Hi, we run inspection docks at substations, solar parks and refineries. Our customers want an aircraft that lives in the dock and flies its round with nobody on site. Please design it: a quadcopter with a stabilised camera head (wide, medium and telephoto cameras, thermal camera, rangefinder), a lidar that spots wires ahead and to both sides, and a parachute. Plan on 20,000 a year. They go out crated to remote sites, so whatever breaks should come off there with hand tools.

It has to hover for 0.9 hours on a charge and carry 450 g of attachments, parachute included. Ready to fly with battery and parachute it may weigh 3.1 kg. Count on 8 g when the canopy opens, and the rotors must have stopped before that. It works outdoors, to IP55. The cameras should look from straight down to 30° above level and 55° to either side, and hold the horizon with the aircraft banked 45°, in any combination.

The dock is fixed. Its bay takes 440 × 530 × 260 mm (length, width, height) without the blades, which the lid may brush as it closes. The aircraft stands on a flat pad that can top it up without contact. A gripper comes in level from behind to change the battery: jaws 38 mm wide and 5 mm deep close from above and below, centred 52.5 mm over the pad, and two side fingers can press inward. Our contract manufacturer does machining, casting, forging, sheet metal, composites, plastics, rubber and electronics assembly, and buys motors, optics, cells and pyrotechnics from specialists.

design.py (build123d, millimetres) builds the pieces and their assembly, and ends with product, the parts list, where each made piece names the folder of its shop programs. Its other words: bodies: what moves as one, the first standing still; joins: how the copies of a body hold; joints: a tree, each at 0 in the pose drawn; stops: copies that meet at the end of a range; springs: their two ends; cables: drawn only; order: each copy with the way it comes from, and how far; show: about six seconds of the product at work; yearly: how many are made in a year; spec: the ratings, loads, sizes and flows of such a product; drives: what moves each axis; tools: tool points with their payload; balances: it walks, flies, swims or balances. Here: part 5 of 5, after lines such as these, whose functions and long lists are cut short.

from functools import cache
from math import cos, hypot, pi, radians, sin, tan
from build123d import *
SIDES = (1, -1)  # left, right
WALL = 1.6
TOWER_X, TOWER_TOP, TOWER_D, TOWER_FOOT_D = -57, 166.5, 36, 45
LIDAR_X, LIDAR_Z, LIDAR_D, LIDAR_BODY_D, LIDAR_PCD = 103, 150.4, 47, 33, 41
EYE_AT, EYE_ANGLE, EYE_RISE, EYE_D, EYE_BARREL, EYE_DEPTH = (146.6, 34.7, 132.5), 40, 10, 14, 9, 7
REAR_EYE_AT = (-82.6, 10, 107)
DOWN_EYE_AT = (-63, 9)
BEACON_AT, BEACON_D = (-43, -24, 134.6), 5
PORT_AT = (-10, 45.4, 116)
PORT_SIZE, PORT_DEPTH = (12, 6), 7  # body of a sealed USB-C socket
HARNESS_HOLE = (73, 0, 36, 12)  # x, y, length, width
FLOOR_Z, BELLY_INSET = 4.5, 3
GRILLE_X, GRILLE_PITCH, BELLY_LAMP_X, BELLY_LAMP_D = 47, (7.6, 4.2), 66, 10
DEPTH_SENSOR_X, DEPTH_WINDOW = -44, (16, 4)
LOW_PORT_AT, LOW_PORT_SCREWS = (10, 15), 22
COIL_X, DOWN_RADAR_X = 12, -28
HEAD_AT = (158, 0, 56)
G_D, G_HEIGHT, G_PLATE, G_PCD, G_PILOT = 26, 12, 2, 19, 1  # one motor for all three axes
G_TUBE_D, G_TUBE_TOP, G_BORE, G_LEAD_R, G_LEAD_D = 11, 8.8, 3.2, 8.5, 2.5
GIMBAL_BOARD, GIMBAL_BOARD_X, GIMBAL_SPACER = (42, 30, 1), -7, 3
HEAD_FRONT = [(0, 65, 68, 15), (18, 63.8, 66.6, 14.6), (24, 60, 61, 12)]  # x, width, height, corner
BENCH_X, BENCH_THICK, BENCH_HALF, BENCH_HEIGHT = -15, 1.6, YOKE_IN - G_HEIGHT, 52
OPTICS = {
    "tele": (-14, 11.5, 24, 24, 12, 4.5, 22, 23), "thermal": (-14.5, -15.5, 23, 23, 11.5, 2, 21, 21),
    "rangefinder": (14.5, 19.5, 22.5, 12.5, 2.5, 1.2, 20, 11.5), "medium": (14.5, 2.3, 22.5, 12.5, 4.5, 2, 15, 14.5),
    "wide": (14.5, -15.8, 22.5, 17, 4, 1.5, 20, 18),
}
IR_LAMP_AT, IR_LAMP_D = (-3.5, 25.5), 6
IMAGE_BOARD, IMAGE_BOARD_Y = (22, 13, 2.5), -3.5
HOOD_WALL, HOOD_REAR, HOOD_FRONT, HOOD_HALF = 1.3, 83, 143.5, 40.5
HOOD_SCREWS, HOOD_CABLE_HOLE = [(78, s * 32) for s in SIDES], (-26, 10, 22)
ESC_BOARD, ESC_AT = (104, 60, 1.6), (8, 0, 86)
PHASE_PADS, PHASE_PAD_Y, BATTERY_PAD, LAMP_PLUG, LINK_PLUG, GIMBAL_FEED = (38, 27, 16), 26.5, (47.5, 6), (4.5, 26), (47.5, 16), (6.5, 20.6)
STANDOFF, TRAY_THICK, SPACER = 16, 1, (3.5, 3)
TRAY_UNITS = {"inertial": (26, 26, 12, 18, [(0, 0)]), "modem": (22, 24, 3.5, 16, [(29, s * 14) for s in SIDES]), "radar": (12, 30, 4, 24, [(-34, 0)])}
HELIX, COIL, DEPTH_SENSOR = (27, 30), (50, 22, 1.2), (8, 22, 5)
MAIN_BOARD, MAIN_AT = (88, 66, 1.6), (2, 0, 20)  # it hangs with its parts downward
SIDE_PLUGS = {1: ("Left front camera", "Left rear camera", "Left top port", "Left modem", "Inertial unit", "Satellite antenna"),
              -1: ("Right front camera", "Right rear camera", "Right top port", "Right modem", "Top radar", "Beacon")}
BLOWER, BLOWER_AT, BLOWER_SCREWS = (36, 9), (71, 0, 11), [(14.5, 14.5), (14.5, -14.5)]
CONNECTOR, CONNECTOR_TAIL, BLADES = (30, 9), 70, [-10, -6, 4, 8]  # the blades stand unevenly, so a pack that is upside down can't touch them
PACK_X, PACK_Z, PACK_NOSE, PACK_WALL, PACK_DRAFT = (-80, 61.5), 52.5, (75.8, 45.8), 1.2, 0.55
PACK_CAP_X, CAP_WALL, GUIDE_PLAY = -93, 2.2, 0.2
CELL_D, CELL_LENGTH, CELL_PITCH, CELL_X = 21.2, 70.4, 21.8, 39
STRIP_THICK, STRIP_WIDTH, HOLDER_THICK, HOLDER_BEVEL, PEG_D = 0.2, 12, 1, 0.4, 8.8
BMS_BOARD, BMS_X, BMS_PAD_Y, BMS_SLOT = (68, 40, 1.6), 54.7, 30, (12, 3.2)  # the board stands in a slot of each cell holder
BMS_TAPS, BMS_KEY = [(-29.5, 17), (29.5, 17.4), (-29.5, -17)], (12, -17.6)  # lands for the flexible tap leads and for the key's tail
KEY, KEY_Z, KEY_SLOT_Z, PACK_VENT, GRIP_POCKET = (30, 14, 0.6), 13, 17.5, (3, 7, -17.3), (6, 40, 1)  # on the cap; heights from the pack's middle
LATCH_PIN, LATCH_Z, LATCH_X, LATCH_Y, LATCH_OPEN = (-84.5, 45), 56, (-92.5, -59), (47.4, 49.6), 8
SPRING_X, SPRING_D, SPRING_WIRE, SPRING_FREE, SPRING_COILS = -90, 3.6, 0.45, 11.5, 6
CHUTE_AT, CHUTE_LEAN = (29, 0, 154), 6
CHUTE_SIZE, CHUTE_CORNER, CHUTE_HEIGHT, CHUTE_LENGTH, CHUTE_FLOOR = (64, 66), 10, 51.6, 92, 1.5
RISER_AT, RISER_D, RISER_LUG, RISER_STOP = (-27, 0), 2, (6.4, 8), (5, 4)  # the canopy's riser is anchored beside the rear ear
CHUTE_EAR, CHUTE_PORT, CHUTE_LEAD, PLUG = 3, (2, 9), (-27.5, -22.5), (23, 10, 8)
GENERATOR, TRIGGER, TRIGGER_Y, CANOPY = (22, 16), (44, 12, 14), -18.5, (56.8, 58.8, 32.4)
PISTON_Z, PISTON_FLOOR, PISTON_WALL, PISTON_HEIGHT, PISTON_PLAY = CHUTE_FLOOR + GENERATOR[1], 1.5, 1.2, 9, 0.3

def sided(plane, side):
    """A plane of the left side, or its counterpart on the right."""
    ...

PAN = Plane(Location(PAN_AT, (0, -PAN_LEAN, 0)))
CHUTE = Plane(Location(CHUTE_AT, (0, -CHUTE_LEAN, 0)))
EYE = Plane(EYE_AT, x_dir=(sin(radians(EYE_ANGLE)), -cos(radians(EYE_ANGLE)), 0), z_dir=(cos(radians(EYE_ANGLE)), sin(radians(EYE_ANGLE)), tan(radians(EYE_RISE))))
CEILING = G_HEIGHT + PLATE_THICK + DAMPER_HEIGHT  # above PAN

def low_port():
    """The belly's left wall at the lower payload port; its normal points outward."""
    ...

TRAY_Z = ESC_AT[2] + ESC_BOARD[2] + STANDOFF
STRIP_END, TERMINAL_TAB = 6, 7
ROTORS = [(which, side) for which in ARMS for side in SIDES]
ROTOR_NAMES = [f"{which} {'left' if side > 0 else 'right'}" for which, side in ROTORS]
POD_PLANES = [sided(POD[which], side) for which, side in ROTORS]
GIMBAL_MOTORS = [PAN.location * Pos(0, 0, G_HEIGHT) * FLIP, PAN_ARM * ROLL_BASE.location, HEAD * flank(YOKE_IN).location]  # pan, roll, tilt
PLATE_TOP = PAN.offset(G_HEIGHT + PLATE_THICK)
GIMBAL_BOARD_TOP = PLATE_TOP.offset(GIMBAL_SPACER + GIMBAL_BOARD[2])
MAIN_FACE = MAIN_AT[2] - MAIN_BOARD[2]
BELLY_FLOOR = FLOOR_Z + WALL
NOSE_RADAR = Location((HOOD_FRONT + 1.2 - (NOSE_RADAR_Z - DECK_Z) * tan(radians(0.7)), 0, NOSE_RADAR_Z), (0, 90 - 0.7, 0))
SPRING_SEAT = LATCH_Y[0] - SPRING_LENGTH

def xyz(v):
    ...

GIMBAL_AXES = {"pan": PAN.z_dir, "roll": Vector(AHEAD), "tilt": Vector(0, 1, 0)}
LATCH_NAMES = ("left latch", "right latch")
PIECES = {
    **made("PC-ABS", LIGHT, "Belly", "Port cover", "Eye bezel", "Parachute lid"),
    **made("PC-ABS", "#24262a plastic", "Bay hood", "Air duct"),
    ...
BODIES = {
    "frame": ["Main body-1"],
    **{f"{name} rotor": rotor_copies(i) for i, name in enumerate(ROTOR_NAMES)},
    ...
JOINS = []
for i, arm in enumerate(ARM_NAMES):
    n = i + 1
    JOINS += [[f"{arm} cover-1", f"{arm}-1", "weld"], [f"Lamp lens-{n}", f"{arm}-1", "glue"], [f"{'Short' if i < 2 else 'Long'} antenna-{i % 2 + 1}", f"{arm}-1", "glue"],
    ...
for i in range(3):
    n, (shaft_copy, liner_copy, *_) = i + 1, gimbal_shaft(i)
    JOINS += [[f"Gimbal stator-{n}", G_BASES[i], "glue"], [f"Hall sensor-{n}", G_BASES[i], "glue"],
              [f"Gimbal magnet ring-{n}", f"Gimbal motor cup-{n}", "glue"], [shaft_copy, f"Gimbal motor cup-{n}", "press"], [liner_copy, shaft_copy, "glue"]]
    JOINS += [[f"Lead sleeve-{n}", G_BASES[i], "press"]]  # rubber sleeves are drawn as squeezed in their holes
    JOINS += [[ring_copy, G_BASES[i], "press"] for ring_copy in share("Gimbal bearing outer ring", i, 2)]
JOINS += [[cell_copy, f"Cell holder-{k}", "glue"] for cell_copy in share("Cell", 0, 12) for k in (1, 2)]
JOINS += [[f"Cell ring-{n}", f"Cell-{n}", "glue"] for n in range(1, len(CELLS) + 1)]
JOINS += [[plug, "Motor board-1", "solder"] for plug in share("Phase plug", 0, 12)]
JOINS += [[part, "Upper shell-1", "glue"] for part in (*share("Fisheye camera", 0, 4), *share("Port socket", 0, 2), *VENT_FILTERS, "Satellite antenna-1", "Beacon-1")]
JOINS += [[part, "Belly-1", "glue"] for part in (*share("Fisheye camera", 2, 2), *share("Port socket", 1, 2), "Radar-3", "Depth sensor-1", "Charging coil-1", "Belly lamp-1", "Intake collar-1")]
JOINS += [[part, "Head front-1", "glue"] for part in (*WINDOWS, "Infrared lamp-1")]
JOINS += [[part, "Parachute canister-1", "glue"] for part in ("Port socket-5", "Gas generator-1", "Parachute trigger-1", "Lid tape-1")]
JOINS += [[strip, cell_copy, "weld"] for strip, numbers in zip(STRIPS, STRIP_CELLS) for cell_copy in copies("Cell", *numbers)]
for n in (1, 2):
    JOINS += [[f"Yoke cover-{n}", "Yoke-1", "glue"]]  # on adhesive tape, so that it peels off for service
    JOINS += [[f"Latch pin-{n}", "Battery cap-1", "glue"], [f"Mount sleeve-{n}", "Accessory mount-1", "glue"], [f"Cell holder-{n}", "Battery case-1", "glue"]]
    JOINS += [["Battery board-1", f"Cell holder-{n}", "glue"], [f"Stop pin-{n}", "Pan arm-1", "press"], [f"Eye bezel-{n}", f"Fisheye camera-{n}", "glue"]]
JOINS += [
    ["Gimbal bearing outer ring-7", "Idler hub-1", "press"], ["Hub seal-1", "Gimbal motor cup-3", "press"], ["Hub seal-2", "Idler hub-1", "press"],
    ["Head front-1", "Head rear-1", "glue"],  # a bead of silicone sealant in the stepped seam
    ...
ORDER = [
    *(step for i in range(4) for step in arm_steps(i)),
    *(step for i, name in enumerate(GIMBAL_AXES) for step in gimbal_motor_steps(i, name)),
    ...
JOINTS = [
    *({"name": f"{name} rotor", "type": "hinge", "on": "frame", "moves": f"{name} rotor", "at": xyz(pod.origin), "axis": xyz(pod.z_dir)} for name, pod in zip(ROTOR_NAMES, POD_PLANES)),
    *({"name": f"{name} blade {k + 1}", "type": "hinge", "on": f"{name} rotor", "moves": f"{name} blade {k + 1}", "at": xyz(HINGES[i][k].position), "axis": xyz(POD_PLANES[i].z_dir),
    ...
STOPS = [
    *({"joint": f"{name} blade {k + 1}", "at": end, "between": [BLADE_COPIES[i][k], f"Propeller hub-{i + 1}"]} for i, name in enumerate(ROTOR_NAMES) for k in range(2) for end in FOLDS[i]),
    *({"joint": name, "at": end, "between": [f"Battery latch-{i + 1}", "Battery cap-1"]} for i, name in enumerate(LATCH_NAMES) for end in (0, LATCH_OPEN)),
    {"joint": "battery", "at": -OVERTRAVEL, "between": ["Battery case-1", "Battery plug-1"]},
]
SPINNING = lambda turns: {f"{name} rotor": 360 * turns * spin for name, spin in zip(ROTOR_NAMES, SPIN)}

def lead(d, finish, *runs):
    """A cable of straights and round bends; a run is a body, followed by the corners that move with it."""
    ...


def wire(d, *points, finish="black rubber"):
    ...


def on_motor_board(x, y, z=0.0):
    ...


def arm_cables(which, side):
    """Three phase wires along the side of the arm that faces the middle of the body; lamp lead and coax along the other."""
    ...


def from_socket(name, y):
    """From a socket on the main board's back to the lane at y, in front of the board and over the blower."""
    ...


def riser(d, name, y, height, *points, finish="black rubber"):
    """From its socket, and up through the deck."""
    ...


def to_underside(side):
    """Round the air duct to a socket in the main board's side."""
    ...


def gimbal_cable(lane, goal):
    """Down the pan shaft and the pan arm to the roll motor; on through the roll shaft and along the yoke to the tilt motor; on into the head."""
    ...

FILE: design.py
def head_cables():
    head = lambda *points: ("head", *(Vector(HEAD_AT) + Vector(p) for p in points))
    back, face = BENCH_X - 4.2, BENCH_X - IMAGE_BOARD[2]
    tails = [lead(0.3, "brown plastic", head((BENCH_X + BENCH_THICK, y, z), (back, y, z), (back, IMAGE_BOARD_Y + y / 2, z / 4), (face, IMAGE_BOARD_Y + y / 2, z / 4))) for y, z, *_ in OPTICS.values()]
    y, z = IR_LAMP_AT
    return [*tails, lead(0.3, "brown plastic", head((HEAD_FRONT[-1][0] - 6, y, z), (0, y, z + 1.5), (back + 1.5, y, z + 1.5), (back, y - 1, 5), (face, y - 1, 5)))]


def pack_cables():
    y, tab = CELL_LENGTH / 2 + STRIP_THICK / 2, CELL_X + STRIP_END + TERMINAL_TAB - 1
    power = [lead(2.4, finish, ("battery", (tab, y - 1.3, PACK_Z + row * CELL_PITCH / 2), (BMS_X, BMS_PAD_Y, PACK_Z + row * CELL_PITCH / 2))) for row, finish in zip(SIDES, ("red rubber", "black rubber"))]
    # Flexible printed leads, 0.15 thick and fused at the strips: pitches behind the first cell, row, side, height of its lane, land
    taps = [(1.5, -1, -1, 17.5, 0), (3.5, -1, 1, 18, 1), (4.5, 1, -1, 18.6, 2), (3.5, 1, 1, 18, 1), (1.5, 1, -1, 17.5, 2)]
    flex = lambda *points: lead(0.15, "brown plastic", ("battery", *points))
    flat = []
    for k, row, s, lane, land in taps:
        (u, v), x = BMS_TAPS[land], CELL_X - k * CELL_PITCH
        flat.append(flex((x, s * y, PACK_Z + row * (CELL_PITCH + STRIP_WIDTH) / 2), (x + 3, s * y, PACK_Z + row * lane), (BMS_X - 3, s * y, PACK_Z + row * lane), (BMS_X, u, PACK_Z - v)))
    (u, v), top = BMS_KEY, PACK_Z + (CELL_PITCH + CELL_D) / 2 + 0.1
    key = flex((PACK_CAP_X, 0, PACK_Z + KEY_SLOT_Z), (PACK_CAP_X + 7, 0, PACK_Z + KEY_SLOT_Z), (PACK_CAP_X + 11, 0, top), (CELL_X + 8, u, top), (BMS_X, u, PACK_Z - v))
    (u, v), bed = BMS_TAPS[2], CELL_X - 2 * CELL_PITCH
    thermistor = flex((bed, 0, top), (bed + 30, u, top), (CELL_X + 8, u, top), (BMS_X, u, PACK_Z - v))  # its chip is glued to a middle cell
    return [*power, *flat, key, thermistor]


TRAY_FACE, ATTIC, TOP_RADAR_X = TRAY_Z + TRAY_THICK, 122, ESC_AT[0] + TRAY_UNITS["radar"][-1][0][0]
over_hood = lambda u, v: PAN.from_local_coords((u, v, CEILING + HOOD_WALL + 2.2))
on_chute = CHUTE.from_local_coords
under_motor_board = lambda x, y, drop=2.4: Vector(ESC_AT) + Vector(x, y, -drop)
into_gimbal = lambda v: (PAN.from_local_coords((HOOD_CABLE_HOLE[0], v, CEILING + 8)), GIMBAL_BOARD_TOP.from_local_coords((HOOD_CABLE_HOLE[0], v, 0)))

# Rails
# 21.4 V, 13 A in hover and 48 A at most: twelve cells, battery board (two 30 A fuses, protection switch, precharge, balancing, thermistors on a cell and on the board), keyed blade connector,
# two 2.5 mm2 leads, motor board. The pack's key or its present pin, which the aircraft's plug loops to plus, wakes it; it precharges the aircraft, then closes its switch.
# It tells the processor its charge, cell voltages and temperatures over two signal pins, and in flight it warns rather than cuts off.
# 12 V, 4 A, of which 2.8 A are used: converter on the motor board, through the link cable to the main board. It feeds the lidar, the blower and, through a 0.2 A resettable fuse, the arm lamps.
# 12 V, 4 A, of which 3.6 A are used at most: a second converter on the motor board, with a lead of its own to the gimbal board, so a stalled gimbal can't starve the processor.
# 5 V, 2 A and 3.3 V, 0.5 A: converters on the main board, for fisheye cameras, radars, modems, inertial unit, antenna, lamps and ports; each port has a 0.2 A resettable fuse.
# 25.2 V, 0.3 A: the coil's clamped rectifier and a step-up charger top the pack up through the battery lead; the dock recharges by swapping the pack
# 0.9 V, 10 A, 1.1 V, 1 A and 1.8 V: converters on the main board, for the processor and its memory. 5 V, 1.2 A: converter on the gimbal board, for the camera head.
# Rotor motors: four sensorless three-phase bridges on the motor board, each limited to 11 A by its shunt and watched by a thermistor; three 20 AWG wires through each arm, plugged in at the board. No mechanical brakes, no encoders.
# Gimbal motors: three bridges on the gimbal board, 1 A each; a lead for each carries the phases and its Hall signals through the lined hollow shafts.
# Cameras and rangefinder: flat tails to the camera bridge, then micro-coax through all three shafts. The head's gyroscope has two cores of its own, to the gimbal's controller.
# There is no stop button: the parachute's termination line passes the processor by, through the right top port and the link cable, to the break input of each bridge's timer, which turns on the three lower switches and so shorts the windings, before the gas generator fires.
# It needs 7 mA into the 330 ohms at its end, which a wet plug doesn't give; the trigger measures that resistor all the time, and reports an open line.
# Flat leads, coax and leads of several cores are drawn as one strand of their thickness
CABLES = [
    *(cable for which, side in ROTORS for cable in arm_cables(which, side)),
    *(wire(3.4, (CONNECTOR_TAIL - 0.2, s * BATTERY_PAD[1], PACK_Z + CONNECTOR[1] / 2), (CONNECTOR_TAIL - 0.2, s * BATTERY_PAD[1], 90), on_motor_board(BATTERY_PAD[0] - 0.7, s * BATTERY_PAD[1], 1.7), finish=finish)
      for s, finish in zip(SIDES, ("red rubber", "black rubber"))),
    riser(2, "Motor board", 14, 96, on_motor_board(*LINK_PLUG, 8.4), on_motor_board(*LINK_PLUG)),
    wire(1.2, under_motor_board(*GIMBAL_FEED, 0.8), under_motor_board(GIMBAL_FEED[0] + 12, GIMBAL_FEED[1]), under_motor_board(40, 2.2), (HARNESS_HOLE[0], 2.2, ESC_AT[2] - 2.4),
         (HARNESS_HOLE[0], 2.2, 124), *into_gimbal(-6), finish="red rubber"),
    wire(1.2, *from_socket("Battery", -15.5), (CONNECTOR_TAIL - 0.2, -15.5, 22.6), (CONNECTOR_TAIL - 0.2, -15.5, 38), (CONNECTOR_TAIL - 0.2, -13, PACK_Z - CONNECTOR[1] / 2)),
    riser(1.2, "Gimbal", 3.7, 124, *into_gimbal(2)),
    riser(1.6, "Lidar", 0.5, 138, (LIDAR_X - LIDAR_BODY_D / 2, 0.5, 138)),
    riser(1, "Nose radar", -13.6, 116, over_hood(-36, -13.6), over_hood(27, -12), NOSE_RADAR.position + Vector(2, -12, 6)),
    *(riser(0.8, SIDE_PLUGS[s][0], s * 11.8, 114, over_hood(-36, s * 28), over_hood(12, s * 28), sided(EYE, s).offset(-EYE_DEPTH - 5).origin + Vector(0, 0, 3), sided(EYE, s).offset(-EYE_DEPTH).origin + Vector(0, 0, 3)) for s in SIDES),
    *(riser(0.8, SIDE_PLUGS[s][1], s * 10.4, ATTIC, (-62, s * REAR_EYE_AT[1], ATTIC), (-68, s * REAR_EYE_AT[1], REAR_EYE_AT[2]), (REAR_EYE_AT[0] + EYE_DEPTH, s * REAR_EYE_AT[1], REAR_EYE_AT[2])) for s in SIDES),
    *(riser(1.2, SIDE_PLUGS[s][2], s * 8.8, ATTIC + 2, (PORT_AT[0], s * 25, ATTIC + 2), (PORT_AT[0], s * 33, PORT_AT[2]), (PORT_AT[0], s * (PORT_AT[1] + 1 - PORT_DEPTH), PORT_AT[2])) for s in SIDES),
    *(riser(1, SIDE_PLUGS[s][3], s * 7.2, ATTIC - 2, (ESC_AT[0] + x, y, ATTIC - 2), (ESC_AT[0] + x, y, TRAY_FACE + TRAY_UNITS["modem"][2])) for s, (x, y) in zip(SIDES, TRAY_UNITS["modem"][-1])),
    riser(1, "Inertial unit", 5.4, 113, (ESC_AT[0] + TRAY_UNITS["inertial"][0] / 2, 5.4, 113)),
    riser(1, "Top radar", -5.4, 118.5, (TOP_RADAR_X, -5.4, 118.5), (TOP_RADAR_X, -5.4, TRAY_FACE + TRAY_UNITS["radar"][2])),
    riser(1, "Satellite antenna", -1.8, ATTIC + 4, (TOWER_X, -1.8, ATTIC + 4), (TOWER_X, -1.8, TOWER_TOP - WALL - HELIX[1])),
    riser(0.8, "Beacon", -3.6, ATTIC + 3.5, (*BEACON_AT[:2], ATTIC + 3.5), (*BEACON_AT[:2], BEACON_AT[2] - 6)),
    wire(1, (DOWN_RADAR_X, 6, BELLY_FLOOR + TRAY_UNITS["radar"][2]), (DOWN_RADAR_X, 6, MAIN_FACE)),
    wire(1, (DEPTH_SENSOR_X + 2, 0, BELLY_FLOOR + DEPTH_SENSOR[2]), (DEPTH_SENSOR_X + 6, 0, MAIN_FACE)),
    *(wire(0.8, (DOWN_EYE_AT[0], s * DOWN_EYE_AT[1], FLOOR_Z + EYE_DEPTH), (DOWN_EYE_AT[0], s * DOWN_EYE_AT[1], 15.5), (-38, s * DOWN_EYE_AT[1], MAIN_FACE - 0.4)) for s in SIDES),
    wire(1.2, (COIL_X - 18, 17, BELLY_FLOOR + 0.7), (-24, 17, BELLY_FLOOR + 0.7), (-24, 17, MAIN_FACE)),
    wire(0.8, (BELLY_LAMP_X + 2, -4.5, BELLY_FLOOR + 1), (BLOWER_AT[0], -10, BELLY_FLOOR + 1), (BLOWER_AT[0], -24, BELLY_FLOOR + 1), *to_underside(-1)),
    wire(0.8, (BLOWER_AT[0] - 8, BLOWER[0] / 2, 16), (BLOWER_AT[0] - 8, 26, 16), *to_underside(1)),
    *(wire(1.2, sided(low_port(), s).offset(-PORT_DEPTH).origin, (LOW_PORT_AT[0], s * (MAIN_BOARD[1] / 2 - 1), MAIN_FACE - 0.6)) for s in SIDES),
    wire(0.8, PLATE_TOP.from_local_coords((-G_LEAD_R, 0, GIMBAL_SPACER)), PAN.from_local_coords((-G_LEAD_R, 0, G_HEIGHT - G_PLATE - 0.8)), finish="brown plastic"),
    gimbal_cable(0, "roll"), gimbal_cable(1, "tilt"), gimbal_cable(-1, "head"),
    *(lead(0.2, "brown plastic", (body, *((motor * Pos(-G_LEAD_R, v, G_PLATE + 0.5)).position for v in (0.4, 2.6)))) for body, motor in zip(("frame", "pan arm", "yoke"), GIMBAL_MOTORS)),
    *head_cables(),
    *pack_cables(),
    wire(2.8, on_chute((CHUTE_PORT[0] - 2, -CHUTE_SIZE[1] / 2 - PLUG[2] / 2, CHUTE_PORT[1] - PLUG[1] / 2)), (28, -44, 145), (23, -54, 119),
         (PORT_AT[0] + PLUG[0] / 2, -PORT_AT[1] - 1 - PLUG[2] / 2, PORT_AT[2])),
    wire(1.6, on_chute((-TRIGGER[0] / 2, CHUTE_LEAD[1], 8)), on_chute((*CHUTE_LEAD, 8)), on_chute((*CHUTE_LEAD, -5)), (-7, -27, 148), (-18, -31, 148), (-19, -44, 135), (PORT_AT[0] - 3, -PORT_AT[1] - 1 - PLUG[2] / 2, PORT_AT[2] + PLUG[1] / 2)),
    wire(1.2, on_chute((CHUTE_PORT[0], PORT_DEPTH - CHUTE_SIZE[1] / 2, CHUTE_PORT[1])), on_chute((CHUTE_PORT[0], TRIGGER_Y - TRIGGER[1] / 2, CHUTE_PORT[1]))),
    wire(1.2, on_chute((0, TRIGGER_Y + TRIGGER[1] / 2, 8)), on_chute((0, -GENERATOR[0] / 2, 8))),
    wire(RISER_D, on_chute((*RISER_AT, PISTON_Z + PISTON_FLOOR + 0.1)), on_chute((*RISER_AT, -RISER_STOP[1])), finish="#d9c46a fabric"),  # the canopy's aramid riser
]


product = {
    "name": "Dock-based inspection quadcopter",
    "yearly": 20000,
    "pieces": PIECES,
    "bodies": BODIES,
    "joins": JOINS,
    "joints": JOINTS,
    "stops": STOPS,
    "springs": [{"copy": f"Latch spring-{i + 1}", "from": ["battery", [SPRING_X, s * SPRING_SEAT, LATCH_Z]], "to": [name, [SPRING_X, s * LATCH_Y[0], LATCH_Z]]}
                for i, (name, s) in enumerate(zip(LATCH_NAMES, SIDES))],
    "drives": [
        *({"joint": f"{name} rotor", "by": [f"Motor stator-{i + 1}", f"Motor magnet ring-{i + 1}"], "rated": 0.2, "peak": 0.36, "speed": 32400} for i, name in enumerate(ROTOR_NAMES)),
        *({"joint": name, "by": [f"Gimbal stator-{i + 1}", f"Gimbal magnet ring-{i + 1}"], "rated": 0.02, "peak": 0.05, "speed": 100} for i, name in enumerate(GIMBAL_AXES)),
    ],
    "tools": [{"on": "Accessory mount-1", "at": list(CHUTE_AT), "payload_kg": 0.45}],
    "balances": True,
    "cables": CABLES,
    "order": ORDER,
    "show": [
        {"move": {**SPINNING(3), "tilt": 90}, "seconds": 1.5, "steady": True},
        {"move": {**SPINNING(6), "tilt": 25, "pan": 50}, "seconds": 1.5, "steady": True},
        {"move": {**SPINNING(9), "tilt": -15, "pan": -50}, "seconds": 1.5, "steady": True},
        {"move": {**SPINNING(11), "tilt": 0, "pan": 0, "roll": 30}, "seconds": 1, "steady": True},
        {"move": {**SPINNING(13), "roll": -30}, "seconds": 1, "steady": True},
        {"move": {**SPINNING(14), "roll": 0}, "seconds": 0.5, "steady": True},
    ],
    "spec": {
        "grams": 2747,  # 2,600 g, with 107 g of parachute and 40 g of mount
        "volts": 21.42, "watts": 284, "run_hours": 0.9,
        "ip": 55,  # by varnished boards, plugs beaded with silicone once mated, a sealed head, pack and units, and drains; cooling air, and spray with it, passes through bay, grille and vents, and the shells' seams are plain laps
        "loads": [*({"on": f"Motor base-{i + 1}", "newtons": 18, "way": xyz(pod.z_dir)} for i, pod in enumerate(POD_PLANES)),  # full thrust
                  {"on": "Parachute canister-1", "newtons": 240, "way": xyz(CHUTE.z_dir), "at": xyz(on_chute((*RISER_AT, 0)))}],  # the canopy opens with 8 g
    },
}
